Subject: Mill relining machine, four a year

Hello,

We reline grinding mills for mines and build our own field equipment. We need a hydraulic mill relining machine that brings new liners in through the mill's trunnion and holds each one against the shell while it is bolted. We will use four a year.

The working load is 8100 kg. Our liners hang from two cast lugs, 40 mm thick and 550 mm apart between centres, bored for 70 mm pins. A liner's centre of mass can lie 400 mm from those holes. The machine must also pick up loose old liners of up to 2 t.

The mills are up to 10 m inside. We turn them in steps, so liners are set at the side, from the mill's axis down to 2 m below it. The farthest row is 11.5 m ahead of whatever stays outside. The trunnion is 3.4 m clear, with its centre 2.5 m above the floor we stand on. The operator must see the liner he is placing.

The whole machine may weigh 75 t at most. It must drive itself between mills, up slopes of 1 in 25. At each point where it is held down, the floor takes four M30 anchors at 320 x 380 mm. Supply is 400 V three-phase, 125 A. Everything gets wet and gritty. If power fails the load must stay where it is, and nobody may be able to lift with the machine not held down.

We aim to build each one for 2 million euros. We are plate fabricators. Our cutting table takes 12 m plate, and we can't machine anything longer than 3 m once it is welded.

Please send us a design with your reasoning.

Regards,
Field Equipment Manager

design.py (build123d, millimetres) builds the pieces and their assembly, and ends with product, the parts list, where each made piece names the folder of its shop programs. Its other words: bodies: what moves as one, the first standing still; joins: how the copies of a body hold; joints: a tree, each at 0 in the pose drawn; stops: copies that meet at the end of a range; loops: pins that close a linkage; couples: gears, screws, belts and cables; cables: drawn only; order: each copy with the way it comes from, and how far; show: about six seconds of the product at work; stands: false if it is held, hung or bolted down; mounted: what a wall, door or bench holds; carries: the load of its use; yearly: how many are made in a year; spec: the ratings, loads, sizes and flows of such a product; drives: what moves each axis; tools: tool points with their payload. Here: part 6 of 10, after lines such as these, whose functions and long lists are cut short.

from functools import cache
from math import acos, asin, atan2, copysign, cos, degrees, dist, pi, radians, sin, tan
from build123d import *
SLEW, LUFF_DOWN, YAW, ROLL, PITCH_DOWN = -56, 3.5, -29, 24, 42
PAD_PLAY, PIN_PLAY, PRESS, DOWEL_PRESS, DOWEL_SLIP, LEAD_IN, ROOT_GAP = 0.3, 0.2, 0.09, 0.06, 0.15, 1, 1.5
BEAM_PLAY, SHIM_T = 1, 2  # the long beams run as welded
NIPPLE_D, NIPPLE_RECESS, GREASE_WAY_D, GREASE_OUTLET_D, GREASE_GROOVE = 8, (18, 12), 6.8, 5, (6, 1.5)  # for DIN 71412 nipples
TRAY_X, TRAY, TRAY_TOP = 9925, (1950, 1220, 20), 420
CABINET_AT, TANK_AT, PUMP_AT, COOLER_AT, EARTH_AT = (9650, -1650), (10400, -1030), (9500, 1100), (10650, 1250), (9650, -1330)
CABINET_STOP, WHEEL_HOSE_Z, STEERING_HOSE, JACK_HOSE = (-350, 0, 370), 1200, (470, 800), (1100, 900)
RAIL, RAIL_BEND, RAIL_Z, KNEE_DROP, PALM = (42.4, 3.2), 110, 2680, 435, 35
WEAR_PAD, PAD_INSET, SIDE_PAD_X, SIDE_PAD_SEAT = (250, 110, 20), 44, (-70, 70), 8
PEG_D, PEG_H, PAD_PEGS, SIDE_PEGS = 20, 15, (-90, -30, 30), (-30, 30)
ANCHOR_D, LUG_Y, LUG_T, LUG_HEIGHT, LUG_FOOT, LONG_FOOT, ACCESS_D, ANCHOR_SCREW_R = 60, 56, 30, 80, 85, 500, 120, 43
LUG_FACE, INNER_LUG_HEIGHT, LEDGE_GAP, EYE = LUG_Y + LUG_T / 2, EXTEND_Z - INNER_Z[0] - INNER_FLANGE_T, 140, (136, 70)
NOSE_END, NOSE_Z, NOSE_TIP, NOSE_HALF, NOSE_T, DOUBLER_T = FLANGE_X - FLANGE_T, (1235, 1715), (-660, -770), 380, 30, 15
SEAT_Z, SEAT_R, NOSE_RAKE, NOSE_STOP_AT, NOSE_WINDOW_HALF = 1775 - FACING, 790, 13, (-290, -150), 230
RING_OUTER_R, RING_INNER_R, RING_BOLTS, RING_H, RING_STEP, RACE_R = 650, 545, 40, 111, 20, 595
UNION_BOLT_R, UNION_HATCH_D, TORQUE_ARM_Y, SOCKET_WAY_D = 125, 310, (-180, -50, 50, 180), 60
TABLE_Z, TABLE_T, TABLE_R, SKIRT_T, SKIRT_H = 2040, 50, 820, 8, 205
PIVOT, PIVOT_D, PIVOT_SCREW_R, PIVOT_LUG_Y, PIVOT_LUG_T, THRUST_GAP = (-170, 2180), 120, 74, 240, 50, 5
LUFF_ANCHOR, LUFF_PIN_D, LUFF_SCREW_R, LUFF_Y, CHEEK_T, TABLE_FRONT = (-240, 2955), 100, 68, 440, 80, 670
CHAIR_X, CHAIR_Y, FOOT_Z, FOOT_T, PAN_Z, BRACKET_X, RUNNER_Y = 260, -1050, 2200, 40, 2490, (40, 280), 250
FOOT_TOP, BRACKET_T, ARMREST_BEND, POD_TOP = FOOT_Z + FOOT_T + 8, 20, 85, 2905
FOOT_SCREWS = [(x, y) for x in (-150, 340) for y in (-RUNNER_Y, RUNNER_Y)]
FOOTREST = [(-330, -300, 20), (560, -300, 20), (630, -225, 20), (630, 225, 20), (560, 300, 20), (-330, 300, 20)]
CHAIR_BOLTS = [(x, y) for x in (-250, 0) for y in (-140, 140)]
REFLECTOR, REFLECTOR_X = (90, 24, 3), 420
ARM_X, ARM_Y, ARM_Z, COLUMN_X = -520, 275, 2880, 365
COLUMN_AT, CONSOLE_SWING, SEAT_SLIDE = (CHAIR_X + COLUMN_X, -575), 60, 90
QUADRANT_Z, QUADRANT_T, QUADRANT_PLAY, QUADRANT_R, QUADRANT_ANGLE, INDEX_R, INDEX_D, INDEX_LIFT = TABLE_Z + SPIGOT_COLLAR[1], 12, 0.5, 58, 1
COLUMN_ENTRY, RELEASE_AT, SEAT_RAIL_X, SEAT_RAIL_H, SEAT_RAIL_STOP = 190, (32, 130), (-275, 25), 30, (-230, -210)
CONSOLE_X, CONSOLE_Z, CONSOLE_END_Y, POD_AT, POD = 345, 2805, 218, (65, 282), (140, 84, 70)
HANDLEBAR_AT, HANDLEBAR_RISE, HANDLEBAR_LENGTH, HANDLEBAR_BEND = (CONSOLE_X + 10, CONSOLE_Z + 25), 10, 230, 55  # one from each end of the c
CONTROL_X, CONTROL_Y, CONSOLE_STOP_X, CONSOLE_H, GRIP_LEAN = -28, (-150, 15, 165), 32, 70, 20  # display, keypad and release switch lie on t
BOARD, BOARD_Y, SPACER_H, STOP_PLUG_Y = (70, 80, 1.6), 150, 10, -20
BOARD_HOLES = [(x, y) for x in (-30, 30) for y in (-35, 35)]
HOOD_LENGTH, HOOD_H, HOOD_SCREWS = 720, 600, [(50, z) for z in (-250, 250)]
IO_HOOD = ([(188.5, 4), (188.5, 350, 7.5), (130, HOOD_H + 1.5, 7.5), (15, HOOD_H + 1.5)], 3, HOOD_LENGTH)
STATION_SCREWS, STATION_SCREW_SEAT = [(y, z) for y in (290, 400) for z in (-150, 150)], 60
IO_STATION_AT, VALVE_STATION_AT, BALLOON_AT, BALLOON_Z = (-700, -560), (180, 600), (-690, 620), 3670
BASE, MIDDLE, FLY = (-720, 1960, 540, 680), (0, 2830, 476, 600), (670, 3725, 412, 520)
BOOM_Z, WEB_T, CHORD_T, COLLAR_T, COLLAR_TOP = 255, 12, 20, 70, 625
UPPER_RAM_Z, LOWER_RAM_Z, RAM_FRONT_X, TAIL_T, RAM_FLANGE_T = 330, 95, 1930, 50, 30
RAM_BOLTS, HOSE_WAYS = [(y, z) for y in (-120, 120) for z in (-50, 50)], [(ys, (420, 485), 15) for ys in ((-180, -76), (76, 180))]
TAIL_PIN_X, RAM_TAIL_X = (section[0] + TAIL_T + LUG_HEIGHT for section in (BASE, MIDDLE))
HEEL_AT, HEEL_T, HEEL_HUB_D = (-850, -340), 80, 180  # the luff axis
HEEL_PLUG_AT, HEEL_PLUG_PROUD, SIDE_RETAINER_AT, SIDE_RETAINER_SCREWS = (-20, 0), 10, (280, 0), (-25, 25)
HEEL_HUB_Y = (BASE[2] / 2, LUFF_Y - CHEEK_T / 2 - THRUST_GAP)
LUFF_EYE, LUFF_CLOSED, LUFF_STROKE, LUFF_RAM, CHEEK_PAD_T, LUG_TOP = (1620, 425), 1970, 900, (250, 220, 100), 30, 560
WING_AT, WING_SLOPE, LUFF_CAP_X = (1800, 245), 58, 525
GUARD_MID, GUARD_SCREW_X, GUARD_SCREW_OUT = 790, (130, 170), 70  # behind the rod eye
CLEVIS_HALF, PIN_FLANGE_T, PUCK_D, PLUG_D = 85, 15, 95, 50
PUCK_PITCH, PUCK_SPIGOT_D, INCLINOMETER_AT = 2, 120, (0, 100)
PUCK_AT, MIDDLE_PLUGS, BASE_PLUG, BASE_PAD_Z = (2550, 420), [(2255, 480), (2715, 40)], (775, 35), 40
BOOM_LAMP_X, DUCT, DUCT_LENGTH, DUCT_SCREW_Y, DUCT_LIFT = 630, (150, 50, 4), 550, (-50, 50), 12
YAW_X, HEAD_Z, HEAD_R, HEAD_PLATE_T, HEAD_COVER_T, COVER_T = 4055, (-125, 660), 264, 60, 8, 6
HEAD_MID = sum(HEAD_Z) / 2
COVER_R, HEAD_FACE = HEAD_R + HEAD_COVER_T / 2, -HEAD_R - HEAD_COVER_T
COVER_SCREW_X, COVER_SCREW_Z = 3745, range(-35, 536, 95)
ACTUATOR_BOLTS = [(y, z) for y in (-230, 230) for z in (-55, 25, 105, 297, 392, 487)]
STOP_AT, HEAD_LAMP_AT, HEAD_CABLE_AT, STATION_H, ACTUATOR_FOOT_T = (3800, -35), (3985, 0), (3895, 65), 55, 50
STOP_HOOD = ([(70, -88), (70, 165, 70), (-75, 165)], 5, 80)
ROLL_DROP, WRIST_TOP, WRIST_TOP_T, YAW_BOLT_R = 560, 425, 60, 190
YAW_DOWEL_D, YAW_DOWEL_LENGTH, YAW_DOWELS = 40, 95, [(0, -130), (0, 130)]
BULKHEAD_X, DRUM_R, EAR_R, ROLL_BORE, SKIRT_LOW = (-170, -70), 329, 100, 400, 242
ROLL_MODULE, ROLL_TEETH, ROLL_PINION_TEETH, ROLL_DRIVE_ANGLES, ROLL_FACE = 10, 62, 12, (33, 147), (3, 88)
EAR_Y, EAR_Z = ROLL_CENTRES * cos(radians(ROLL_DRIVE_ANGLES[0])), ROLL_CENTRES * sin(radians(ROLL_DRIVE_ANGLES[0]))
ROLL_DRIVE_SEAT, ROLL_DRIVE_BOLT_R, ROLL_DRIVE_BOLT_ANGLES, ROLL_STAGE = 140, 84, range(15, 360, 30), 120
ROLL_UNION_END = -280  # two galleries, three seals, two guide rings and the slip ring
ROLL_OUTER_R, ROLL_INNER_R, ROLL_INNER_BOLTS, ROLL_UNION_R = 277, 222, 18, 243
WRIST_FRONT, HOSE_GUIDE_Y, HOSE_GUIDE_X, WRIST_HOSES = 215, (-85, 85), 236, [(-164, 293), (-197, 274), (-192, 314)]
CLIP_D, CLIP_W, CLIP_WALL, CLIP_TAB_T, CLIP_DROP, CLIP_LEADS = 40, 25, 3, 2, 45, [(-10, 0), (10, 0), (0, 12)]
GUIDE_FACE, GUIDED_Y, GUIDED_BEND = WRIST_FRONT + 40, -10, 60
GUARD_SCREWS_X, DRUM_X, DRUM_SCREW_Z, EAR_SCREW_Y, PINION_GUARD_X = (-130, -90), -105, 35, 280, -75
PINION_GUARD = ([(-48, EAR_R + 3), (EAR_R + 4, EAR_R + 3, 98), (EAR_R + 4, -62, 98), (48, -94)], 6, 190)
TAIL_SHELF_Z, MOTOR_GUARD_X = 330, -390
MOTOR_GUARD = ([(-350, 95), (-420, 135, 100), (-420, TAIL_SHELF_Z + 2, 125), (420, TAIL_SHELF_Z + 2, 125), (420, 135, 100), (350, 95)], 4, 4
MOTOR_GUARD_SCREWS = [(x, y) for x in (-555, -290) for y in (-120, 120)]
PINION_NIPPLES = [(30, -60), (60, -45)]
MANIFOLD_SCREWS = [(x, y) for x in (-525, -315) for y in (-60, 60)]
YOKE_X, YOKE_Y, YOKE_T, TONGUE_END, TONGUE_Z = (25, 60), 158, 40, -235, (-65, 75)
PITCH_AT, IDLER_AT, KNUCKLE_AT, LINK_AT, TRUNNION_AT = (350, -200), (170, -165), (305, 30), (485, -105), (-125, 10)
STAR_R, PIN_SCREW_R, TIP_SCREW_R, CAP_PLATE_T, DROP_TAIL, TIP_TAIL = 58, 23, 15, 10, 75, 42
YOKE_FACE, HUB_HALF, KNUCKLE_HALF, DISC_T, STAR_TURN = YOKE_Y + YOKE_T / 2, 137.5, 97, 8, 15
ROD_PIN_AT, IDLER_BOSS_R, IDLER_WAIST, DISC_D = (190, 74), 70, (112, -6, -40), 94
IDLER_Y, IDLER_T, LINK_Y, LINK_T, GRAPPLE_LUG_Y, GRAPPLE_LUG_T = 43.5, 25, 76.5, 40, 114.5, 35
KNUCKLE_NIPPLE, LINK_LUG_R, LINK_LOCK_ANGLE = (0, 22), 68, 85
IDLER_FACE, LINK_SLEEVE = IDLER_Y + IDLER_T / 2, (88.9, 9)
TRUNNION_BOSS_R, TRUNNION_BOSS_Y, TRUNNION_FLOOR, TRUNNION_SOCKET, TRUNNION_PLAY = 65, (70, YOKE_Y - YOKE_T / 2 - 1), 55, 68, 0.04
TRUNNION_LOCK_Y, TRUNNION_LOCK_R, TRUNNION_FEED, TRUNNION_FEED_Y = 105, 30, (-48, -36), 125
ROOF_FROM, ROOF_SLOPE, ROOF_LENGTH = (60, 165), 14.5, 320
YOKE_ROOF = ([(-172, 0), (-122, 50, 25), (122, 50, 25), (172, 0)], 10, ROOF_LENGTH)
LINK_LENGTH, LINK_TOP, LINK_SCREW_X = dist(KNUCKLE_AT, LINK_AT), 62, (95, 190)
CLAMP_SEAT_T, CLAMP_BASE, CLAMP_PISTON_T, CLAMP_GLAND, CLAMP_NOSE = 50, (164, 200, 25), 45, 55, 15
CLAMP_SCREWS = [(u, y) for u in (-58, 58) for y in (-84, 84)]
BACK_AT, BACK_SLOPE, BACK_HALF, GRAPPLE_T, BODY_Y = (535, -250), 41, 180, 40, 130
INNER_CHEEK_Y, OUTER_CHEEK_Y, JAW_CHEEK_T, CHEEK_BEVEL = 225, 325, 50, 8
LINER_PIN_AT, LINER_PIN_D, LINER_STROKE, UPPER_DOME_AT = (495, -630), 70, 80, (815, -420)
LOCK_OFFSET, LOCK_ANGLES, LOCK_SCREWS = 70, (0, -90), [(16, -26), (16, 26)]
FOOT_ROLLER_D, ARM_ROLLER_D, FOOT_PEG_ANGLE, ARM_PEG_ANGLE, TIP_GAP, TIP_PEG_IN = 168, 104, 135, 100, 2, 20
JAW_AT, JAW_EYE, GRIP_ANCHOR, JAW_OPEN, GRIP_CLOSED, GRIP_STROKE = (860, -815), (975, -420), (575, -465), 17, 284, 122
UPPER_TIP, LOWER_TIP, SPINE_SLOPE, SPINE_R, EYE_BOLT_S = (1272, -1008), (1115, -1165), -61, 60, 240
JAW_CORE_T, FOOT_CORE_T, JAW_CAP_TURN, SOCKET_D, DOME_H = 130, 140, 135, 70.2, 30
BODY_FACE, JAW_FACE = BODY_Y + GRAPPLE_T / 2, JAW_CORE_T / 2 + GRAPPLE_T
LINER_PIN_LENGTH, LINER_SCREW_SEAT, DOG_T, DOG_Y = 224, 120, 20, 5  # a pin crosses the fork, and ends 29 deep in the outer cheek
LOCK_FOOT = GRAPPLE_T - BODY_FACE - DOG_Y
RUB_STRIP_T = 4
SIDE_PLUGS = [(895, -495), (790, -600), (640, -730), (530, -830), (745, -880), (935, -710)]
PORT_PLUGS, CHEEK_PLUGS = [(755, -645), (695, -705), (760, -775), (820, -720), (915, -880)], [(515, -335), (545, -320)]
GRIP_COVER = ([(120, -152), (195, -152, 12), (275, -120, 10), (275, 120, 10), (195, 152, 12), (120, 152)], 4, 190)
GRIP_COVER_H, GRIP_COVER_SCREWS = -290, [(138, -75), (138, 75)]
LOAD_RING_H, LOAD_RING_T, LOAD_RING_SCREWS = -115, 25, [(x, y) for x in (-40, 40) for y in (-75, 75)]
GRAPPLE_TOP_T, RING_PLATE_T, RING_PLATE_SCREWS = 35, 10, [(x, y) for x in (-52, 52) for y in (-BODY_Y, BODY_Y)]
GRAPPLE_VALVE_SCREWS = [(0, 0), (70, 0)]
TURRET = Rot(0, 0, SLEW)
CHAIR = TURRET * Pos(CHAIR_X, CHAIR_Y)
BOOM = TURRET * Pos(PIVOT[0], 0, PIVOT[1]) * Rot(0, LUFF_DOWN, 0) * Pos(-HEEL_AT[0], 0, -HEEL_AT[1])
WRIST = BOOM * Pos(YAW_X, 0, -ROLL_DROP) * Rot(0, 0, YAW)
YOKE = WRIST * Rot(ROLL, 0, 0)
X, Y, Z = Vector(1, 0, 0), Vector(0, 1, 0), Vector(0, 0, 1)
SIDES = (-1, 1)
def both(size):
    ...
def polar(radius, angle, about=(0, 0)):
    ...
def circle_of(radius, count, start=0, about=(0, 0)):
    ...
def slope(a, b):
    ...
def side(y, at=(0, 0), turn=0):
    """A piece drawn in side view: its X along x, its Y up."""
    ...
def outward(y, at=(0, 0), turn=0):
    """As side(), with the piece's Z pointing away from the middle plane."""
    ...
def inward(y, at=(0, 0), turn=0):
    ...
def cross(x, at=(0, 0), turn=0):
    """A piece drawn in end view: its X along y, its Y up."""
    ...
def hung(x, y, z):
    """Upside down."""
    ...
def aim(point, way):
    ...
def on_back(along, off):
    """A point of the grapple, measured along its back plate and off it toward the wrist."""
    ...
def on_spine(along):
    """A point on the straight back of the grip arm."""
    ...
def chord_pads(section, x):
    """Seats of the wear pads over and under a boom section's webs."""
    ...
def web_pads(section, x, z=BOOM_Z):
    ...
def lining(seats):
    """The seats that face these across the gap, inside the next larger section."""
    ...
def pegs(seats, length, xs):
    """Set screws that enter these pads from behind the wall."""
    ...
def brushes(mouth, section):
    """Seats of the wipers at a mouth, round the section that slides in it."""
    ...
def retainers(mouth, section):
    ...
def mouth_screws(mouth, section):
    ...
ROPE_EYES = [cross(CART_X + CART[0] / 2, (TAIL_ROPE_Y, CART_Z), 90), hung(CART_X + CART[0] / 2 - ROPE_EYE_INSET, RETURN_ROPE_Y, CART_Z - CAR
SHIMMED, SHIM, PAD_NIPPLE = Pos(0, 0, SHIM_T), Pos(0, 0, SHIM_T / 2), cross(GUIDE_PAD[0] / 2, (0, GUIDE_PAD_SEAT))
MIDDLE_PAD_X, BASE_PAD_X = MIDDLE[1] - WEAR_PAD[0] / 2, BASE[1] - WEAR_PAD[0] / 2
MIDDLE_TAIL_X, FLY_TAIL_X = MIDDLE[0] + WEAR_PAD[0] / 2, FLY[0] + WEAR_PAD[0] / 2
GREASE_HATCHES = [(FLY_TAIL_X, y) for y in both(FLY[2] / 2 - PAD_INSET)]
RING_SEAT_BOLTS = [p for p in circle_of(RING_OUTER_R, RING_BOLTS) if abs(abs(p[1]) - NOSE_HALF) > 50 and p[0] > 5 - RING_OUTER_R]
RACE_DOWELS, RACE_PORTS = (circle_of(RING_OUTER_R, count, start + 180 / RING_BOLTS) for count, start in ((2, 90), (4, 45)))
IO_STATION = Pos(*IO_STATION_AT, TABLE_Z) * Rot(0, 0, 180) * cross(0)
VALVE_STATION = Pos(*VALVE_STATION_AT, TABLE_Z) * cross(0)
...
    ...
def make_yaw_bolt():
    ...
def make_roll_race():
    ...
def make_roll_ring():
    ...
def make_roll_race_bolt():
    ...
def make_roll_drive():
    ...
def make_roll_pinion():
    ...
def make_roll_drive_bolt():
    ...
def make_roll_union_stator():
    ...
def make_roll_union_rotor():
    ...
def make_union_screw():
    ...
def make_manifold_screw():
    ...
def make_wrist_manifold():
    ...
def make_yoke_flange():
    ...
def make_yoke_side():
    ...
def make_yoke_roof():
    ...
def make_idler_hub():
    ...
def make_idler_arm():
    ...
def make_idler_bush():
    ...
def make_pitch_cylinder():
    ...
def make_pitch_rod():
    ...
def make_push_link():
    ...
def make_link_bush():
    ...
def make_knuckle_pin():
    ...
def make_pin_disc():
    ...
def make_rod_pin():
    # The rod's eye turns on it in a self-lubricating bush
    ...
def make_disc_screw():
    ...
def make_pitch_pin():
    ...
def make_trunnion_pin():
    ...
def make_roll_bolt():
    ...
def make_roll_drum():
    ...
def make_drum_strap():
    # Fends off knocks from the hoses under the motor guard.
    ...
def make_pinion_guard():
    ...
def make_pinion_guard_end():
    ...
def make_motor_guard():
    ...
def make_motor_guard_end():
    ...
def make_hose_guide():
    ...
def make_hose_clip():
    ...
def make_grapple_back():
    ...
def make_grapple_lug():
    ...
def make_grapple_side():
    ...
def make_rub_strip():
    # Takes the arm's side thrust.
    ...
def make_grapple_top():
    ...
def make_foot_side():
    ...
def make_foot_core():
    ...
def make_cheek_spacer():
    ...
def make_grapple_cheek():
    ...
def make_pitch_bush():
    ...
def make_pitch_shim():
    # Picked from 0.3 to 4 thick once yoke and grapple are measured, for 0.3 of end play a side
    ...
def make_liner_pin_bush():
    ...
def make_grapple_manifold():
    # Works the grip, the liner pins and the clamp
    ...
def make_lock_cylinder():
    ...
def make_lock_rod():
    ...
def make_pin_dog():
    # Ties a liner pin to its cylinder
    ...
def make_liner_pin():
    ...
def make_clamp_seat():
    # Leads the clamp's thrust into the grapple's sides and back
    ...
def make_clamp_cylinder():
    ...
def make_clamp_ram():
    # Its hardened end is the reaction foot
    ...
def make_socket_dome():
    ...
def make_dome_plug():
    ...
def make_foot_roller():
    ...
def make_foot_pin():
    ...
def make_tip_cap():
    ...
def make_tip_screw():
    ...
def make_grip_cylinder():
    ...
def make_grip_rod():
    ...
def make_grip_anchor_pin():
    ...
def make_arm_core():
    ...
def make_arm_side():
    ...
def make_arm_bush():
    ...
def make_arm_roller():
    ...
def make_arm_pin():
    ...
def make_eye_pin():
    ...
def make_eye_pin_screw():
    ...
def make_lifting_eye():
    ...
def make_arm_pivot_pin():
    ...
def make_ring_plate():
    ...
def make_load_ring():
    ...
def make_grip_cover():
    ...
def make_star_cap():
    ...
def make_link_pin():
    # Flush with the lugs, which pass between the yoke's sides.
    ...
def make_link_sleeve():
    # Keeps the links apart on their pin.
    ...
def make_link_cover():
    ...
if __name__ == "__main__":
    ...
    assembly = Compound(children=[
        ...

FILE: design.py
        TURRET * Pos(*polar(QUADRANT_R, QUADRANT_ANGLE + CONSOLE_SWING / 2, COLUMN_AT), TABLE_Z) * make_quadrant_screw(),  # Quadrant screw-1
        QUADRANT * Pos(INDEX_R, 0) * make_index_plunger(),  # Index plunger-1
        QUADRANT * Pos(INDEX_R, 0) * make_index_pin(),  # Index pin-1
        TURRET * make_console_column(),  # Console column-1
        CHAIR * side(0) * make_console_block(),  # Console block-1
        CHAIR * Pos(CONSOLE_X, 0, CONSOLE_Z - 3) * make_console_floor(),  # Console floor-1
        *[CHAIR * side(y, (CONSOLE_X, CONSOLE_Z)) * make_console_end() for y in both(CONSOLE_END_Y)],  # Console end
        *[CHAIR * Pos(HANDLEBAR_AT[0], 0, HANDLEBAR_AT[1]) * Rot(0, HANDLEBAR_RISE, 0) * Rot(turn, 0, 0) * make_handlebar() for turn in (180, 0)],  # Handlebar
        *[CHAIR * side(y, (POD_AT[0], POD_TOP)) * make_joystick_pod() for y in both(POD_AT[1])],  # Joystick pod
        *[TURRET * inward(y, LUFF_ANCHOR) * make_luff_bush() for y in both(LUFF_Y + CHEEK_T / 2)],  # Luff bush
        TURRET * Pos(0, 0, SEAT_Z + RING_STEP) * make_slewing_ring(),  # Slewing ring-1
        Pos(0, 0, SEAT_Z) * make_slewing_race(),  # Slewing race-1
        *[TURRET * hung(*p, SEAT_Z + RING_STEP) * make_ring_bolt() for p in circle_of(RING_INNER_R, RING_BOLTS)],  # Ring bolt
        *[hung(*p, NOSE_Z[1]) * make_race_bolt() for p in RING_SEAT_BOLTS],  # Race bolt
        TURRET * Pos(0, 0, TABLE_Z + CAP_PLATE_T / 2) * make_torque_arm(),  # Torque arm-1
        *[TURRET * Pos(0, y, TABLE_Z + CAP_PLATE_T) * make_cap_screw() for y in TORQUE_ARM_Y],  # Cap screw
        TURRET * VALVE_STATION * make_valve_bank(),  # Valve bank-1
        TURRET * IO_STATION * make_io_module(),  # IO module-1
        *[TURRET * at * aim((STATION_SCREW_SEAT, y, z), X) * make_station_bolt() for at in (IO_STATION, VALVE_STATION) for y, z in STATION_SCREWS],  # Station bolt
        TURRET * IO_STATION * make_module_hood(),  # Module hood-1
        *[TURRET * IO_STATION * Pos(0, 0, z) * make_module_hood_end() for z in both(HOOD_LENGTH / 2 + 1.5)],  # Module hood end
        TURRET * VALVE_STATION * make_valve_hood(),  # Valve hood-1
        *[TURRET * VALVE_STATION * Pos(0, 0, z) * make_valve_hood_end() for z in both(HOOD_LENGTH / 2 + 1.5)],  # Valve hood end
        *[at * make_hood_handle() for at in HOOD_HANDLES],  # Hood handle
        *[at * hung(0, 0, -IO_HOOD[1]) * make_handle_nut() for at in HOOD_HANDLES],  # Handle nut
        *[TURRET * at * aim((x, HOOD_H + 3, z), Y) * make_cover_screw() for at in (IO_STATION, VALVE_STATION) for x, z in HOOD_SCREWS],  # Cover screw
        *[TURRET * side(y, LUFF_ANCHOR, LUFF_SLOPE) * make_luff_cylinder() for y in both(LUFF_Y)],  # Luff cylinder
        *[TURRET * at * make_luff_rod() for at in LUFF_RODS],  # Luff rod
        *[TURRET * at * make_luff_clevis() for at in LUFF_RODS],  # Luff clevis
        BOOM * Pos(0, 0, BOOM_Z - (BASE[3] - CHORD_T) / 2) * make_base_floor(),  # Base floor-1
        *[BOOM * side(y) * make_base_web() for y in both((BASE[2] - WEB_T) / 2)],  # Base web
        BOOM * cross(BASE[0] + TAIL_T / 2) * make_base_tail(),  # Base tail-1
        *[BOOM * side(y, (TAIL_PIN_X, UPPER_RAM_Z)) * make_anchor_lug() for y in both(LUG_Y)],  # Anchor lug
        BOOM * Pos(0, 0, BOOM_Z + (BASE[3] - CHORD_T) / 2) * make_base_roof(),  # Base roof-1
        BOOM * cross(BASE[1] - COLLAR_T / 2) * make_base_collar(),  # Base collar-1
        *[BOOM * side(y) * make_heel_plate() for y in both((BASE[2] + HEEL_T) / 2)],  # Heel plate
        *[BOOM * side(y, HEEL_PLUG_AT) * make_heel_plug() for y in both((BASE[2] + HEEL_T + HEEL_PLUG_PROUD) / 2)],  # Heel plug
        *[BOOM * outward(y, HEEL_AT) * make_heel_hub() for y in both(HEEL_HUB_Y[0])],  # Heel hub
        *[BOOM * side(y) * make_base_doubler() for y in both(BASE[2] / 2 + 4)],  # Base doubler
        *[BOOM * side(y) * make_cheek_pad() for y in both((BASE[2] + CHEEK_PAD_T) / 2)],  # Cheek pad
        *[BOOM * side(y) * make_lug_block() for y in both(BASE[2] / 2 + CHEEK_PAD_T + 50)],  # Lug block
        *[BOOM * side(y) * make_luff_lug() for y in both(LUFF_Y)],  # Luff lug
        *[BOOM * outward(y, (0, LUG_TOP + CHEEK_PAD_T / 2)) * Rot(90, 0, 0) * make_lug_cap() for y in both(BASE[2] / 2 + CHEEK_PAD_T)],  # Lug cap
        *[BOOM * outward(y, WING_AT, WING_SLOPE) * Rot(90, 0, 0) * make_lug_wing() for y in both(BASE[2] / 2 + CHEEK_PAD_T)],  # Lug wing
        BOOM * Pos(0, 0, BOOM_Z - (MIDDLE[3] - CHORD_T) / 2) * make_middle_chord(),  # Middle chord-1
        BOOM * cross(MIDDLE[0] + TAIL_T / 2) * make_middle_tail(),  # Middle tail-1
        *[BOOM * side(y, (RAM_TAIL_X, LOWER_RAM_Z)) * make_anchor_lug() for y in both(LUG_Y)],  # Anchor lug
        *[BOOM * side(y) * make_middle_web() for y in both((MIDDLE[2] - WEB_T) / 2)],  # Middle web
        BOOM * Pos(0, 0, BOOM_Z + (MIDDLE[3] - CHORD_T) / 2) * make_middle_chord(),  # Middle chord-2
        BOOM * cross(MIDDLE[1] - COLLAR_T / 2) * make_middle_collar(),  # Middle collar-1
        *[BOOM * inward(y, PUCK_AT) * make_puck_boss() for y in both(MIDDLE[2] / 2 + WEB_T)],  # Puck boss
        BOOM * Pos(0, 0, BOOM_Z - (FLY[3] - CHORD_T) / 2) * make_fly_chord(),  # Fly chord-1
        *[BOOM * side(y, (RAM_FRONT_X, LOWER_RAM_Z), 90) * make_fly_lug() for y in both(LUG_Y)],  # Fly lug
        *[BOOM * side(y) * make_fly_web() for y in both((FLY[2] - WEB_T) / 2)],  # Fly web
        BOOM * Pos(0, 0, BOOM_Z + (FLY[3] - CHORD_T) / 2) * make_fly_chord(),  # Fly chord-2
        BOOM * cross(FLY[1] + HEAD_PLATE_T / 2) * make_head_plate(),  # Head plate-1
        BOOM * side(0, (RAM_TAIL_X, LOWER_RAM_Z)) * make_fly_cylinder(),  # Fly cylinder-1
        BOOM * side(0, (RAM_FRONT_X, LOWER_RAM_Z)) * make_fly_cylinder_rod(),  # Fly cylinder rod-1
        BOOM * inward(LUG_FACE, (RAM_FRONT_X, LOWER_RAM_Z), 90) * make_anchor_pin(),  # Anchor pin-3
        *[BOOM * inward(LUG_FACE, (RAM_FRONT_X, LOWER_RAM_Z), 90) * at * make_wiper_screw() for at in ANCHOR_SCREWS],  # Wiper screw
        *[BOOM * at * SHIM * make_wear_shim() for at in chord_pads(FLY, FLY_TAIL_X)],  # Wear shim
        *[BOOM * at * SHIMMED * make_wear_pad() for at in chord_pads(FLY, FLY_TAIL_X)],  # Wear pad
        *[BOOM * at * Pos(x, 0, PEG_H) * make_pad_peg() for at in chord_pads(FLY, FLY_TAIL_X) for x in PAD_PEGS],  # Pad peg
        *[BOOM * at * SHIM * make_wear_shim() for at in web_pads(FLY, FLY_TAIL_X)],  # Wear shim
        *[BOOM * at * SHIMMED * make_side_pad() for at in web_pads(FLY, FLY_TAIL_X)],  # Side pad
        *[BOOM * at * Pos(x, 0, SIDE_PAD_SEAT) * make_pad_screw() for at in web_pads(FLY, FLY_TAIL_X) for x in SIDE_PAD_X],  # Pad screw
        BOOM * side(0, (MIDDLE[0], UPPER_RAM_Z), 180) * make_middle_cylinder(),  # Middle cylinder-1
        BOOM * side(0, (TAIL_PIN_X, UPPER_RAM_Z), 180) * make_middle_cylinder_rod(),  # Middle cylinder rod-1
        *[BOOM * aim((MIDDLE[0] - RAM_FLANGE_T, y, UPPER_RAM_Z + z), -X) * make_gearbox_bolt() for y, z in RAM_BOLTS],  # Gearbox bolt
        BOOM * inward(LUG_FACE, (RAM_TAIL_X, LOWER_RAM_Z)) * make_anchor_pin(),  # Anchor pin-4
        *[BOOM * inward(LUG_FACE, (RAM_TAIL_X, LOWER_RAM_Z)) * at * make_wiper_screw() for at in ANCHOR_SCREWS],  # Wiper screw
        *[BOOM * at * SHIM * make_wear_shim() for at in chord_pads(MIDDLE, MIDDLE_TAIL_X) + lining(chord_pads(FLY, MIDDLE_PAD_X))],  # Wear shim
        *[BOOM * at * SHIMMED * make_wear_pad() for at in chord_pads(MIDDLE, MIDDLE_TAIL_X) + lining(chord_pads(FLY, MIDDLE_PAD_X))],  # Wear pad
        *[BOOM * at * Pos(x, 0, PEG_H) * make_pad_peg() for at in chord_pads(MIDDLE, MIDDLE_TAIL_X) for x in PAD_PEGS],  # Pad peg
        *[BOOM * at * make_pad_peg() for at in pegs(lining(chord_pads(FLY, MIDDLE_PAD_X)), 35, PAD_PEGS)],  # Pad peg
        *[BOOM * at * SHIM * make_wear_shim() for at in web_pads(MIDDLE, MIDDLE_TAIL_X)],  # Wear shim
        *[BOOM * at * SHIMMED * make_side_pad() for at in web_pads(MIDDLE, MIDDLE_TAIL_X)],  # Side pad
        *[BOOM * at * Pos(x, 0, SIDE_PAD_SEAT) * make_pad_screw() for at in web_pads(MIDDLE, MIDDLE_TAIL_X) for x in SIDE_PAD_X],  # Pad screw
        *[BOOM * inward(y, PUCK_AT) * make_puck_plug() for y in both(MIDDLE[2] / 2 + WEB_T)],  # Puck plug
        *[BOOM * inward(y, PUCK_AT) * make_puck() for y in both(MIDDLE[2] / 2 + WEB_T - CHORD_T)],  # Puck
        *[BOOM * outward(y, PUCK_AT) * make_puck_screw() for y in both(MIDDLE[2] / 2 + WEB_T)],  # Puck screw
        *[BOOM * at * hung(0, 0, -CHORD_T) * make_grease_nipple() for at in lining(chord_pads(FLY, MIDDLE_PAD_X) + chord_pads(FLY, FLY_TAIL_X)[2:])],  # Grease nipple
        BOOM * inward(LUG_FACE, (TAIL_PIN_X, UPPER_RAM_Z)) * make_anchor_pin(),  # Anchor pin-5
        *[BOOM * inward(LUG_FACE, (TAIL_PIN_X, UPPER_RAM_Z)) * at * make_wiper_screw() for at in ANCHOR_SCREWS],  # Wiper screw
        *[BOOM * at * SHIM * make_wear_shim() for at in lining(chord_pads(MIDDLE, BASE_PAD_X) + web_pads(MIDDLE, BASE_PAD_X, BASE_PAD_Z))],  # Wear shim
        *[BOOM * at * SHIMMED * make_wear_pad() for at in lining(chord_pads(MIDDLE, BASE_PAD_X) + web_pads(MIDDLE, BASE_PAD_X, BASE_PAD_Z))],  # Wear pad
        *[BOOM * at * make_pad_peg() for at in pegs(lining(chord_pads(MIDDLE, BASE_PAD_X)), 35, PAD_PEGS)],  # Pad peg
        *[BOOM * at * make_long_peg() for at in pegs(lining(web_pads(MIDDLE, BASE_PAD_X, BASE_PAD_Z)), 55, SIDE_PEGS)],  # Long peg
        *[BOOM * at * make_brush() for at in brushes(BASE[1], MIDDLE)],  # Brush
        *[BOOM * at * Pos(0, 0, 3) * make_pad_retainer() for at in retainers(BASE[1], MIDDLE)],  # Pad retainer
        *[BOOM * at * Pos(0, 0, 6) * make_cover_screw() for at in mouth_screws(BASE[1], MIDDLE)],  # Cover screw
        *[BOOM * at * Pos(0, 0, 3) * make_side_retainer() for at in SIDE_RETAINERS],  # Side retainer
        *[BOOM * at * Pos(0, 0, 6) * make_cover_screw() for at in SIDE_RETAINER_SEATS],  # Cover screw
        *[BOOM * outward(y, BASE_PLUG) * make_blanking_plug() for y in both(BASE[2] / 2 + 8)],  # Blanking plug
        *[BOOM * at * hung(0, 0, -CHORD_T) * make_grease_nipple() for at in lining(chord_pads(MIDDLE, BASE_PAD_X) + chord_pads(MIDDLE, MIDDLE_TAIL_X)[2:])],  # Grease nipple
        *[BOOM * Pos(*p, BOOM_Z + BASE[3] / 2) * make_blanking_plug() for p in GREASE_HATCHES],  # Blanking plug
        BOOM * aim((BASE[0], *INCLINOMETER_AT), -X) * make_inclinometer(),  # Inclinometer-1
        *[BOOM * at * make_brush() for at in brushes(MIDDLE[1], FLY)],  # Brush
        *[BOOM * at * Pos(0, 0, 3) * make_pad_retainer() for at in retainers(MIDDLE[1], FLY)],  # Pad retainer
        *[BOOM * at * Pos(0, 0, 6) * make_cover_screw() for at in mouth_screws(MIDDLE[1], FLY)],  # Cover screw
        *[BOOM * outward(y, p) * make_blanking_plug() for y in both(MIDDLE[2] / 2) for p in MIDDLE_PLUGS],  # Blanking plug
        BOOM * Pos(MIDDLE[1] - COLLAR_T / 2, 0, COLLAR_TOP + DUCT_LIFT / 2) * make_duct_spacer(),  # Duct spacer-1
        BOOM * cross(MIDDLE[1] - DUCT_LENGTH / 2, (0, COLLAR_TOP + DUCT_LIFT + DUCT[1] / 2)) * make_pipe_duct(),  # Pipe duct-1
        *[BOOM * Pos(MIDDLE[1] - COLLAR_T / 2, y, COLLAR_TOP + DUCT_LIFT + DUCT[2]) * make_wiper_screw() for y in DUCT_SCREW_Y],  # Wiper screw
        *[BOOM * place(y, HEEL_AT) * make_pivot_bush() for place, face in zip((outward, inward), HEEL_HUB_Y) for y in both(face)],  # Pivot bush
        *[BOOM * inward(y, LUFF_EYE) * make_luff_bush() for y in both(LUFF_Y + CHEEK_T / 2)],  # Luff bush
        *[TURRET * outward(y, PIVOT) * make_pivot_pin() for y in both(PIVOT_LUG_Y - PIVOT_LUG_T / 2)],  # Pivot pin
        *[TURRET * inward(y, p) * make_pin_screw() for y in both(PIVOT_LUG_Y - PIVOT_LUG_T / 2 - PIN_FLANGE_T) for p in circle_of(PIVOT_SCREW_R, 4, 0, PIVOT)],  # Pin screw
        *[TURRET * inward(y, LUFF_TIP, LUFF_SLOPE) * make_clevis_pin() for y in both(LUFF_Y + CLEVIS_HALF)],  # Clevis pin
        *[TURRET * outward(y, p) * make_pin_screw() for y in both(LUFF_Y + CLEVIS_HALF + PIN_FLANGE_T) for p in circle_of(LUFF_SCREW_R, 4, LUFF_SLOPE, LUFF_TIP)],  # Pin screw
        *[TURRET * at * Pos(-GUARD_MID, 0) * Rot(0, 90 * s, 0) * make_rod_guard() for s, at in zip(SIDES, LUFF_RODS)],  # Rod guard
        *[TURRET * at * aim((-x, 139, -s * GUARD_SCREW_OUT), Y) * make_cover_screw() for s, at in zip(SIDES, LUFF_RODS) for x in GUARD_SCREW_X],  # Cover screw
        *[TURRET * inward(y, LUFF_ANCHOR, LUFF_SLOPE) * make_clevis_pin() for y in both(LUFF_Y + CLEVIS_HALF)],  # Clevis pin
        *[TURRET * outward(y, p) * make_pin_screw() for y in both(LUFF_Y + CLEVIS_HALF + PIN_FLANGE_T) for p in circle_of(LUFF_SCREW_R, 4, LUFF_SLOPE, LUFF_ANCHOR)],  # Pin screw
        *[TURRET * outward(y, PIVOT) * make_button_nipple() for y in both(LUFF_Y + CHEEK_T / 2)],  # Button nipple
        *[TURRET * outward(y, p) * make_button_nipple() for p in (LUFF_TIP, LUFF_ANCHOR) for y in both(LUFF_Y + CLEVIS_HALF + PIN_FLANGE_T)],  # Button nipple
        CHAIR * Pos(0, 0, FOOT_Z + FOOT_T / 2) * make_footrest_frame(),  # Footrest frame-1
        CHAIR * Pos(0, 0, FOOT_TOP - 4) * make_footrest_plate(),  # Footrest plate-1

        *[CHAIR * Pos(0, 0, FOOT_Z + FOOT_T / 2) * at * make_reflector() for at in (side(FOOTREST[0][1], (REFLECTOR_X, 0)), cross(FOOTREST[2][0]))],  # Reflector
        *[CHAIR * Pos(x, 0, (FOOT_TOP + PAN_Z - 10) / 2) * make_chair_post() for x in (-220, -60)],  # Chair post
        CHAIR * Pos(0, 0, PAN_Z - 5) * make_chair_pan(),  # Chair pan-1
        CHAIR * Pos(ARM_X, 0, (PAN_Z + ARM_Z - RAIL[0] / 2) / 2) * make_armrest_post(),  # Armrest post-1
        CHAIR * Pos(0, 0, ARM_Z) * make_armrest(),  # Armrest-1
        *[CHAIR * Pos(-270, y, ARM_Z + RAIL[0] / 2 + 3) * make_arm_plate() for y in both(ARM_Y)],  # Arm plate
        *[CHAIR * Pos(*p, FOOT_TOP) * make_station_bolt() for p in FOOT_SCREWS],  # Station bolt
        CHAIR * Pos(0, 0, PAN_Z) * make_seat_rail(),  # Seat rail-1
        CHAIR * Pos(0, 0, PAN_Z) * make_seat_suspension(),  # Seat suspension-1
        CHAIR * side(0, (0, PAN_Z + 100)) * make_seat_cushion(),  # Seat cushion-1
        CHAIR * side(0, (0, PAN_Z + 100)) * make_seat_back(),  # Seat back-1
        *[CHAIR * hung(*p, PAN_Z - 10) * make_cap_screw() for p in CHAIR_BOLTS],  # Cap screw
        *[CHAIR * Pos(CONSOLE_X + x, BOARD_Y + y, CONSOLE_Z) * make_board_spacer() for x, y in BOARD_HOLES],  # Board spacer
        CHAIR * Pos(CONSOLE_X, BOARD_Y, CONSOLE_Z + SPACER_H) * make_console_board(),  # Console board-1
        *[CHAIR * Pos(CONSOLE_X + x, BOARD_Y + y, CONSOLE_Z + SPACER_H + BOARD[2]) * make_board_screw() for x, y in BOARD_HOLES],  # Board screw
        CHAIR * side(0, (CONSOLE_X, CONSOLE_Z)) * make_console_cover(),  # Console cover-1
        *[CHAIR * Pos(CONSOLE_X, y, CONSOLE_Z + CONSOLE_H) * make_tip_screw() for y in both(CONSOLE_END_Y)],  # Tip screw
        CONTROLS[0] * make_display(),  # Display-1
        CONTROLS[1] * make_keypad(),  # Keypad-1
        CONTROLS[2] * make_release_switch(),  # Release switch-1
        CHAIR * Pos(CONSOLE_X + RELEASE_AT[0], RELEASE_AT[1], CONSOLE_Z + CONSOLE_H) * make_index_knob(),  # Index knob-1
        CHAIR * Pos(CONSOLE_X + CONSOLE_STOP_X, 0, CONSOLE_Z + CONSOLE_H) * make_stop_button(),  # Stop button-1
        *[CHAIR * Pos(POD_AT[0] + 20, y, POD_TOP) * make_joystick() for y in both(POD_AT[1])],  # Joystick
        TURRET * Pos(*BALLOON_AT, BALLOON_Z) * make_balloon_lamp(),  # Balloon lamp-1
        *[TURRET * at * make_work_lamp() for at in TURRET_LAMPS],  # Work lamp
        *[TURRET * at * make_lamp_lens() for at in TURRET_LAMPS],  # Lamp lens
        BOOM * Pos(YAW_X, 0) * make_yaw_actuator(),  # Yaw actuator-1
        WRIST * Pos(0, 0, ROLL_DROP) * make_yaw_shaft(),  # Yaw shaft-1
        *[BOOM * cross(FLY[1] + HEAD_PLATE_T + ACTUATOR_FOOT_T, p) * make_race_bolt() for p in ACTUATOR_BOLTS],  # Race bolt
        BOOM * Pos(YAW_X, 0, HEAD_MID) * make_head_cover(),  # Head cover-1
        BOOM * Pos(YAW_X, 0, HEAD_Z[1] + COVER_T / 2) * make_head_lid(),  # Head lid-1
        BOOM * side(HEAD_FACE - STOP_HOOD[2] / 2, STOP_AT) * make_stop_hood(),  # Stop hood-1
        *[BOOM * outward(y, (COVER_SCREW_X, z)) * make_guard_bolt() for y in both(-HEAD_FACE) for z in COVER_SCREW_Z],  # Guard bolt
        BOOM * outward(HEAD_FACE, HEAD_CABLE_AT) * make_grommet(),  # Grommet-1
        BOOM * outward(HEAD_FACE, STOP_AT) * make_stop_station(),  # Stop station-1
        BOOM * outward(HEAD_FACE - STATION_H, STOP_AT) * make_stop_button(),  # Stop button-2
        BOOM * outward(HEAD_FACE, HEAD_LAMP_AT) * make_work_lamp(),  # Work lamp-3
        BOOM * outward(HEAD_FACE, HEAD_LAMP_AT) * make_lamp_lens(),  # Lamp lens-3
        BOOM * hung(BOOM_LAMP_X, 0, BOOM_Z - BASE[3] / 2) * make_work_lamp(),  # Work lamp-4
        BOOM * hung(BOOM_LAMP_X, 0, BOOM_Z - BASE[3] / 2) * make_lamp_lens(),  # Lamp lens-4
        NOSE_FRONT * hung(*NOSE_STOP_AT, -10) * make_stop_station(),  # Stop station-2
        NOSE_FRONT * hung(*NOSE_STOP_AT, -10 - STATION_H) * make_stop_button(),  # Stop button-3
        Pos(*CABINET_AT, TRAY_TOP) * aim(CABINET_STOP, -X) * make_stop_station(),  # Stop station-3
        Pos(*CABINET_AT, TRAY_TOP) * aim(CABINET_STOP, -X) * Pos(0, 0, STATION_H) * make_stop_button(),  # Stop button-4
        WRIST * Pos(0, 0, WRIST_TOP - WRIST_TOP_T / 2) * make_wrist_top(),  # Wrist top-1
        WRIST * cross(0) * make_bulkhead(),  # Bulkhead-1
        *[WRIST * side(y) * make_wrist_skirt() for y in both(235)],  # Wrist skirt
        WRIST * Pos(0, 0, TAIL_SHELF_Z - 10) * make_tail_shelf(),  # Tail shelf-1
        *[WRIST * Pos(*p, WRIST_TOP - WRIST_TOP_T + YAW_DOWEL_LENGTH / 2) * make_yaw_dowel() for p in YAW_DOWELS],  # Yaw dowel
        *[WRIST * hung(*p, WRIST_TOP - WRIST_TOP_T) * make_yaw_bolt() for p in YAW_BOLTS],  # Yaw bolt
        WRIST * cross(BULKHEAD_X[1]) * make_roll_race(),  # Roll race-1
        YOKE * cross(BULKHEAD_X[1]) * make_roll_ring(),  # Roll ring-1
        *[WRIST * cross(0, p) * make_roll_race_bolt() for p in circle_of(ROLL_INNER_R, ROLL_INNER_BOLTS)],  # Roll race bolt
        *[WRIST * at * make_roll_drive() for at in ROLL_DRIVES],  # Roll drive
        *[WRIST * at * Rot(0, 0, ((a - ROLL) * ROLL_TEETH + 180) / ROLL_PINION_TEETH) * make_roll_pinion() for at, a in zip(ROLL_DRIVES, ROLL_DRIVE_ANGLES)],  # Roll pinion
        *[WRIST * at * hung(*polar(ROLL_DRIVE_BOLT_R, a), -ROLL_STAGE) * make_roll_drive_bolt() for at in ROLL_DRIVES for a in ROLL_DRIVE_BOLT_ANGLES],  # Roll drive bolt
        WRIST * cross(0) * make_roll_union_stator(),  # Roll union stator-1
        YOKE * cross(0) * make_roll_union_rotor(),  # Roll union rotor-1
        *[WRIST * aim((ROLL_UNION_END, *p), -X) * make_union_screw() for p in ROLL_UNION_BOLTS],  # Union screw
        WRIST * Pos(0, 0, TAIL_SHELF_Z - 20) * make_wrist_manifold(),  # Wrist manifold-1
        *[WRIST * hung(*p, TAIL_SHELF_Z - 80) * make_manifold_screw() for p in MANIFOLD_SCREWS],  # Manifold screw
        YOKE * cross(0) * make_yoke_flange(),  # Yoke flange-1
        *[YOKE * side(y) * make_yoke_side() for y in both(YOKE_Y)],  # Yoke side
        YOKE * Pos(ROOF_FROM[0], 0, ROOF_FROM[1]) * Rot(0, ROOF_SLOPE, 0) * cross(ROOF_LENGTH / 2, (0, YOKE_ROOF[1] / 2 * sin(pi / 4))) * make_yoke_roof(),  # Yoke roof-1
        YOKE * side(0, IDLER_AT) * make_idler_hub(),  # Idler hub-1
        *[YOKE * side(y) * make_idler_arm() for y in both(IDLER_Y)],  # Idler arm
        *[YOKE * inward(y, IDLER_AT) * make_idler_bush() for y in both(HUB_HALF)],  # Idler bush
        YOKE * side(0, TRUNNION_AT, slope(TRUNNION_AT, ROD_PIN_AT)) * make_pitch_cylinder(),  # Pitch cylinder-1
        YOKE * side(0, ROD_PIN_AT, slope(TRUNNION_AT, ROD_PIN_AT)) * make_pitch_rod(),  # Pitch rod-1
        YOKE * side(0, ROD_PIN_AT) * make_rod_pin(),  # Rod pin-1
        *[YOKE * outward(y, ROD_PIN_AT) * make_pin_disc() for y in both(IDLER_FACE)],  # Pin disc
        *[YOKE * Pos(0, y) * LINK * make_push_link() for y in both(LINK_Y)],  # Push link
        *[YOKE * inward(y, p) * make_link_bush() for y in both(LINK_Y + LINK_T / 2) for p in (KNUCKLE_AT, LINK_AT)],  # Link bush
        YOKE * side(0, KNUCKLE_AT) * make_knuckle_pin(),  # Knuckle pin-1
        *[YOKE * outward(y, KNUCKLE_AT, 180 * (y > 0)) * make_pin_disc() for y in both(KNUCKLE_HALF)],  # Pin disc
        *[YOKE * outward(y, KNUCKLE_AT) * make_disc_screw() for y in both(KNUCKLE_HALF + DISC_T)],  # Disc screw
        *[YOKE * outward(y, KNUCKLE_AT, 180 * (y > 0)) * Pos(*KNUCKLE_NIPPLE) * make_grease_nipple() for y in both(KNUCKLE_HALF)],  # Grease nipple
        YOKE * side(0, IDLER_AT, STAR_TURN) * make_pitch_pin(),  # Pitch pin-1
        *[YOKE * inward(y, TRUNNION_AT) * make_link_bush() for y in both(YOKE_FACE)],  # Link bush
        *[YOKE * at * make_trunnion_pin() for at in TRUNNION_PINS],  # Trunnion pin
        *[YOKE * cross(YOKE_X[1], p) * make_roll_bolt() for p in ROLL_BOLTS],  # Roll bolt
        *[YOKE * aim((TONGUE_END - 15, y, 0), -X) * make_guide_pad_screw() for y in both(YOKE_Y)],  # Guide pad screw
        WRIST * cross(DRUM_X) * make_roll_drum(),  # Roll drum-1
        *[WRIST * side(y, (0, DRUM_SCREW_Z)) * make_drum_strap() for y in both(DRUM_R + 1.5 * COVER_T)],  # Drum strap
        *[WRIST * outward(y, (x, DRUM_SCREW_Z)) * make_cap_screw() for y in both(DRUM_R + 2 * COVER_T) for x in GUARD_SCREWS_X],  # Cap screw
        *[WRIST * Pos(PINION_GUARD_X, 0) * Rot(0, 0, turn) * cross(0, (EAR_Y, EAR_Z)) * make_pinion_guard() for turn in (180, 0)],  # Pinion guard
        *[WRIST * Pos(PINION_GUARD_X + (PINION_GUARD[2] + COVER_T) / 2, 0) * Rot(0, 0, turn) * cross(0, (EAR_Y, EAR_Z)) * make_pinion_guard_end() for turn in (180, 0)],  # Pinion guard end
        *[WRIST * cross(PINION_GUARD_X + PINION_GUARD[2] / 2 + COVER_T, (s * (EAR_Y + y), EAR_Z + z)) * make_grease_nipple() for s in SIDES for y, z in PINION_NIPPLES],  # Grease nipple
        *[WRIST * Pos(x, y, EAR_Z + EAR_R + COVER_T) * make_guard_bolt() for y in both(EAR_SCREW_Y) for x in GUARD_SCREWS_X],  # Guard bolt
        WRIST * cross(MOTOR_GUARD_X) * make_motor_guard(),  # Motor guard-1
        WRIST * cross(MOTOR_GUARD_X - (MOTOR_GUARD[2] + MOTOR_GUARD[1]) / 2) * make_motor_guard_end(),  # Motor guard end-1
        *[WRIST * Pos(*p, TAIL_SHELF_Z + MOTOR_GUARD[1]) * make_guard_bolt() for p in MOTOR_GUARD_SCREWS],  # Guard bolt
        WRIST * Pos(WRIST_FRONT, 0, WRIST_TOP - WRIST_TOP_T / 2) * make_hose_guide(),  # Hose guide-1
        YOKE * BACK * Pos(0, 0, -GRAPPLE_T / 2) * make_grapple_back(),  # Grapple back-1
        *[YOKE * side(y) * make_grapple_lug() for y in both(GRAPPLE_LUG_Y)],  # Grapple lug
        *[YOKE * side(y) * make_grapple_side() for y in both(BODY_Y)],  # Grapple side
        *[YOKE * side(y) * make_rub_strip() for y in both(BODY_Y - (GRAPPLE_T + RUB_STRIP_T) / 2)],  # Rub strip
        YOKE * LOAD_RING * Pos(0, 0, -RING_PLATE_T - GRAPPLE_TOP_T / 2) * make_grapple_top(),  # Grapple top-1
        *[YOKE * side(y) * make_foot_side() for y in both((FOOT_CORE_T + GRAPPLE_T) / 2)],  # Foot side
        YOKE * side(0) * make_foot_core(),  # Foot core-1
        YOKE * CLAMP * cross(-CLAMP_SEAT_T / 2) * make_clamp_seat(),  # Clamp seat-1
        *[YOKE * side(y) * make_cheek_spacer() for y in both(INNER_CHEEK_Y - JAW_CHEEK_T)],  # Cheek spacer
        *[YOKE * side(y) * make_grapple_cheek() for y in both(INNER_CHEEK_Y)],  # Grapple cheek
        *[YOKE * side(y) * make_cheek_spacer() for y in both(INNER_CHEEK_Y + JAW_CHEEK_T)],  # Cheek spacer
        *[YOKE * side(y) * make_grapple_cheek() for y in both(OUTER_CHEEK_Y)],  # Grapple cheek
        *[YOKE * inward(y, PITCH_AT) * make_pitch_bush() for y in both(GRAPPLE_LUG_Y + GRAPPLE_LUG_T / 2)],  # Pitch bush
        *[YOKE * inward(y, LINER_PIN_AT) * make_liner_pin_bush() for y in both(BODY_FACE)],  # Liner pin bush
        YOKE * BACK * Pos(0, 0, -GRAPPLE_T) * make_grapple_manifold(),  # Grapple manifold-1
        *[YOKE * BACK * hung(*p, -GRAPPLE_T - 60) * make_manifold_screw() for p in GRAPPLE_VALVE_SCREWS],  # Manifold screw
        *[YOKE * at * Pos(LOCK_OFFSET, 0) * make_lock_cylinder() for at in LOCKS],  # Lock cylinder
        *[YOKE * at * Pos(LOCK_OFFSET, 0) * make_lock_rod() for at in LOCKS],  # Lock rod
        *[YOKE * at * Pos(0, 0, DOG_T / 2) * make_pin_dog() for at in LOCKS],  # Pin dog
        *[YOKE * at * hung(LOCK_OFFSET + x, y, LOCK_FOOT - GRAPPLE_T) * make_station_bolt() for at in LOCKS for x, y in LOCK_SCREWS],  # Station bolt
        *[YOKE * at * Pos(0, 0, DOG_T) * make_liner_pin() for at in LOCKS],  # Liner pin
        *[YOKE * at * Pos(0, 0, DOG_T + LINER_SCREW_SEAT) * make_roll_drive_bolt() for at in LOCKS],  # Roll drive bolt
        YOKE * CLAMP * make_clamp_cylinder(),  # Clamp cylinder-1
        YOKE * CLAMP * Pos(CLAMP_BASE[2], 0) * make_clamp_ram(),  # Clamp ram-1
        *[YOKE * CLAMP * cross(CLAMP_BASE[2], p) * make_unit_bolt() for p in CLAMP_SCREWS],  # Unit bolt
        *[YOKE * outward(y, p) * make_socket_dome() for y in both(OUTER_CHEEK_Y + JAW_CHEEK_T / 2) for p in (LINER_PIN_AT, UPPER_DOME_AT)],  # Socket dome
        *[YOKE * outward(y, p) * make_dome_plug() for y in both(OUTER_CHEEK_Y + JAW_CHEEK_T / 2 + DOME_H) for p in (LINER_PIN_AT, UPPER_DOME_AT)],  # Dome plug
        *[YOKE * outward(y, p) * make_cover_screw() for face, plugs in ((BODY_FACE, SIDE_PLUGS), (OUTER_CHEEK_Y + JAW_CHEEK_T / 2, CHEEK_PLUGS)) for y in both(face) for p in plugs],  # Cover screw
        *[YOKE * outward(y, p) * make_pad_screw() for y in both(BODY_FACE) for p in PORT_PLUGS],  # Pad screw
        YOKE * side(0, FOOT_PEG, FOOT_PEG_ANGLE + 180) * cross(TIP_GAP + TIP_PEG_IN) * make_long_peg(),  # Long peg-13
        YOKE * side(0, LOWER_TIP, FOOT_PEG_ANGLE - 90) * make_foot_roller(),  # Foot roller-1
        YOKE * side(0, LOWER_TIP, JAW_CAP_TURN) * make_foot_pin(),  # Foot pin-1
        *[YOKE * at * Pos(0, 0, 3) * make_tip_cap() for at in FOOT_CAPS],  # Tip cap
        *[YOKE * at * Pos(*p, 6) * make_tip_screw() for at in FOOT_CAPS for p in TIP_SCREWS],  # Tip screw
        YOKE * side(0, GRIP_ANCHOR, slope(GRIP_ANCHOR, JAW_EYE)) * make_grip_cylinder(),  # Grip cylinder-1
        YOKE * side(0, JAW_EYE, slope(GRIP_ANCHOR, JAW_EYE)) * make_grip_rod(),  # Grip rod-1
        YOKE * side(0, GRIP_ANCHOR) * make_grip_anchor_pin(),  # Grip anchor pin-1
        *[YOKE * outward(y, GRIP_ANCHOR) * make_pin_disc() for y in both(BODY_FACE)],  # Pin disc
        *[YOKE * outward(y, GRIP_ANCHOR) * make_disc_screw() for y in both(BODY_FACE + DISC_T)],  # Disc screw
        YOKE * side(0) * make_arm_core(),  # Arm core-1
        *[YOKE * side(y) * make_arm_side() for y in both((JAW_CORE_T + GRAPPLE_T) / 2)],  # Arm side
        *[YOKE * inward(y, JAW_AT) * make_arm_bush() for y in both(JAW_FACE)],  # Arm bush
        YOKE * side(0, ARM_PEG, ARM_PEG_ANGLE + 180) * cross(TIP_GAP + TIP_PEG_IN) * make_long_peg(),  # Long peg-14
        YOKE * side(0, UPPER_TIP, ARM_PEG_ANGLE - 90) * make_arm_roller(),  # Arm roller-1
        YOKE * side(0, UPPER_TIP, JAW_CAP_TURN) * make_arm_pin(),  # Arm pin-1
        *[YOKE * at * Pos(0, 0, 3) * make_tip_cap() for at in ARM_CAPS],  # Tip cap
        *[YOKE * at * Pos(*p, 6) * make_tip_screw() for at in ARM_CAPS for p in TIP_SCREWS],  # Tip screw
        YOKE * side(0, JAW_EYE) * make_eye_pin(),  # Eye pin-1
        *[YOKE * side(y, JAW_EYE, SPINE_SLOPE) * Rot(-90, 0, 0) * Pos(0, 0, SPINE_R - PIN_PLAY / 2) * make_eye_pin_screw() for y in both((JAW_CORE_T + GRAPPLE_T) / 2)],  # Eye pin screw
        YOKE * side(0, on_spine(EYE_BOLT_S), SPINE_SLOPE) * Rot(-90, 0, 30) * make_lifting_eye(),  # Lifting eye-1
        YOKE * side(0, JAW_AT, JAW_CAP_TURN) * make_arm_pivot_pin(),  # Arm pivot pin-1
        *[YOKE * at * Pos(0, 0, CAP_PLATE_T / 2) * make_drop_cap() for at in JAW_CAPS],  # Drop cap
        *[YOKE * at * Pos(*p, CAP_PLATE_T) * make_cap_screw() for at in JAW_CAPS for p in DROP_SCREWS],  # Cap screw
        *[YOKE * at * make_grease_nipple() for at in JAW_CAPS],  # Grease nipple
        YOKE * LOAD_RING * Pos(0, 0, -RING_PLATE_T / 2) * make_ring_plate(),  # Ring plate-1
        *[YOKE * LOAD_RING * Pos(*p) * make_guard_bolt() for p in RING_PLATE_SCREWS],  # Guard bolt
        YOKE * LOAD_RING * make_load_ring(),  # Load ring-1
        *[YOKE * LOAD_RING * Pos(*p, LOAD_RING_T) * make_gearbox_bolt() for p in LOAD_RING_SCREWS],  # Gearbox bolt
        YOKE * BACK * Pos(0, 0, GRIP_COVER_H) * make_grip_cover(),  # Grip cover-1
        *[YOKE * outward(y, on_back(s, GRIP_COVER_H + h)) * make_guard_bolt() for y in both(BODY_FACE + GRIP_COVER[1]) for s, h in GRIP_COVER_SCREWS],  # Guard bolt
        *[YOKE * side(y, PITCH_AT) * make_pitch_shim() for y in both(YOKE_Y - (YOKE_T + SHIM_T) / 2)],  # Pitch shim
        YOKE * side(0, PITCH_AT, STAR_TURN) * make_pitch_pin(),  # Pitch pin-2
        *[YOKE * at * Pos(0, 0, CAP_PLATE_T / 2) * make_star_cap() for at in STAR_CAPS],  # Star cap
        *[YOKE * at * Pos(*p, CAP_PLATE_T) * make_cap_screw() for at in STAR_CAPS for p in STAR_SCREWS],  # Cap screw
        *[YOKE * at * make_grease_nipple() for at in STAR_CAPS],  # Grease nipple
        YOKE * side(0, LINK_AT, LINK_LOCK_ANGLE - 90) * make_link_pin(),  # Link pin-1
        YOKE * side(LINK_Y - LINK_T / 2, LINK_AT) * make_link_sleeve(),  # Link sleeve-1
        *[YOKE * side(y, LINK_AT, LINK_LOCK_ANGLE) * cross(65) * make_eye_pin_screw() for y in both(GRAPPLE_LUG_Y)],  # Eye pin screw
        *[YOKE * outward(y, LINK_AT) * make_grease_nipple() for y in both(GRAPPLE_LUG_Y + GRAPPLE_LUG_T / 2 - NIPPLE_RECESS[1])],  # Grease nipple
        YOKE * LINK * Pos(0, LINK_TOP + 2) * Rot(-90, 0, 0) * make_link_cover(),  # Link cover-1
        *[YOKE * LINK * aim((x, LINK_TOP + 4, z), Y) * make_cover_screw() for x in LINK_SCREW_X for z in both(LINK_Y)],  # Cover screw
        *[hung(*p, NOSE_Z[1]) * make_grease_nipple() for p in RACE_PORTS],  # Grease nipple
        *[YOKE * outward(y, ROD_PIN_AT) * make_disc_screw() for y in both(IDLER_FACE + DISC_T)],  # Disc screw
        WRIST * Pos(0, HOSE_GUIDE_Y[0], WRIST_TOP - WRIST_TOP_T / 2) * make_hose_clip(),  # Hose clip-1
        *[WRIST * cross(GUIDE_FACE + CLIP_TAB_T * (y < 0), (y, WRIST_TOP - WRIST_TOP_T / 2)) * make_station_bolt() for y in HOSE_GUIDE_Y],  # Station bolt
        *[YOKE * at * cross(TRUNNION_BOSS_R, (0, TRUNNION_LOCK_Y)) * make_eye_pin_screw() for at in TRUNNION_PINS],  # Eye pin screw
        *[YOKE * at * Pos(0, 0, YOKE_FACE) * make_grease_nipple() for at in TRUNNION_PINS],  # Grease nipple
        *[YOKE * TRUNNION * aim((*TRUNNION_FEED, z), -X) * make_grease_nipple() for z in both(TRUNNION_FEED_Y)],  # Grease nipple
        *[at * make_lifting_eye() for at in ROPE_EYES],  # Lifting eye
    ])

# ---------------------------------------------------------------- Product
def copies(name, first, last):
    return [f"{name}-{k}" for k in range(first, last + 1)]


def made(name, material, finish, **more):
    return {name: {"folder": name.lower().replace(" ", "_"), "material": material, "finish": finish, **more}}
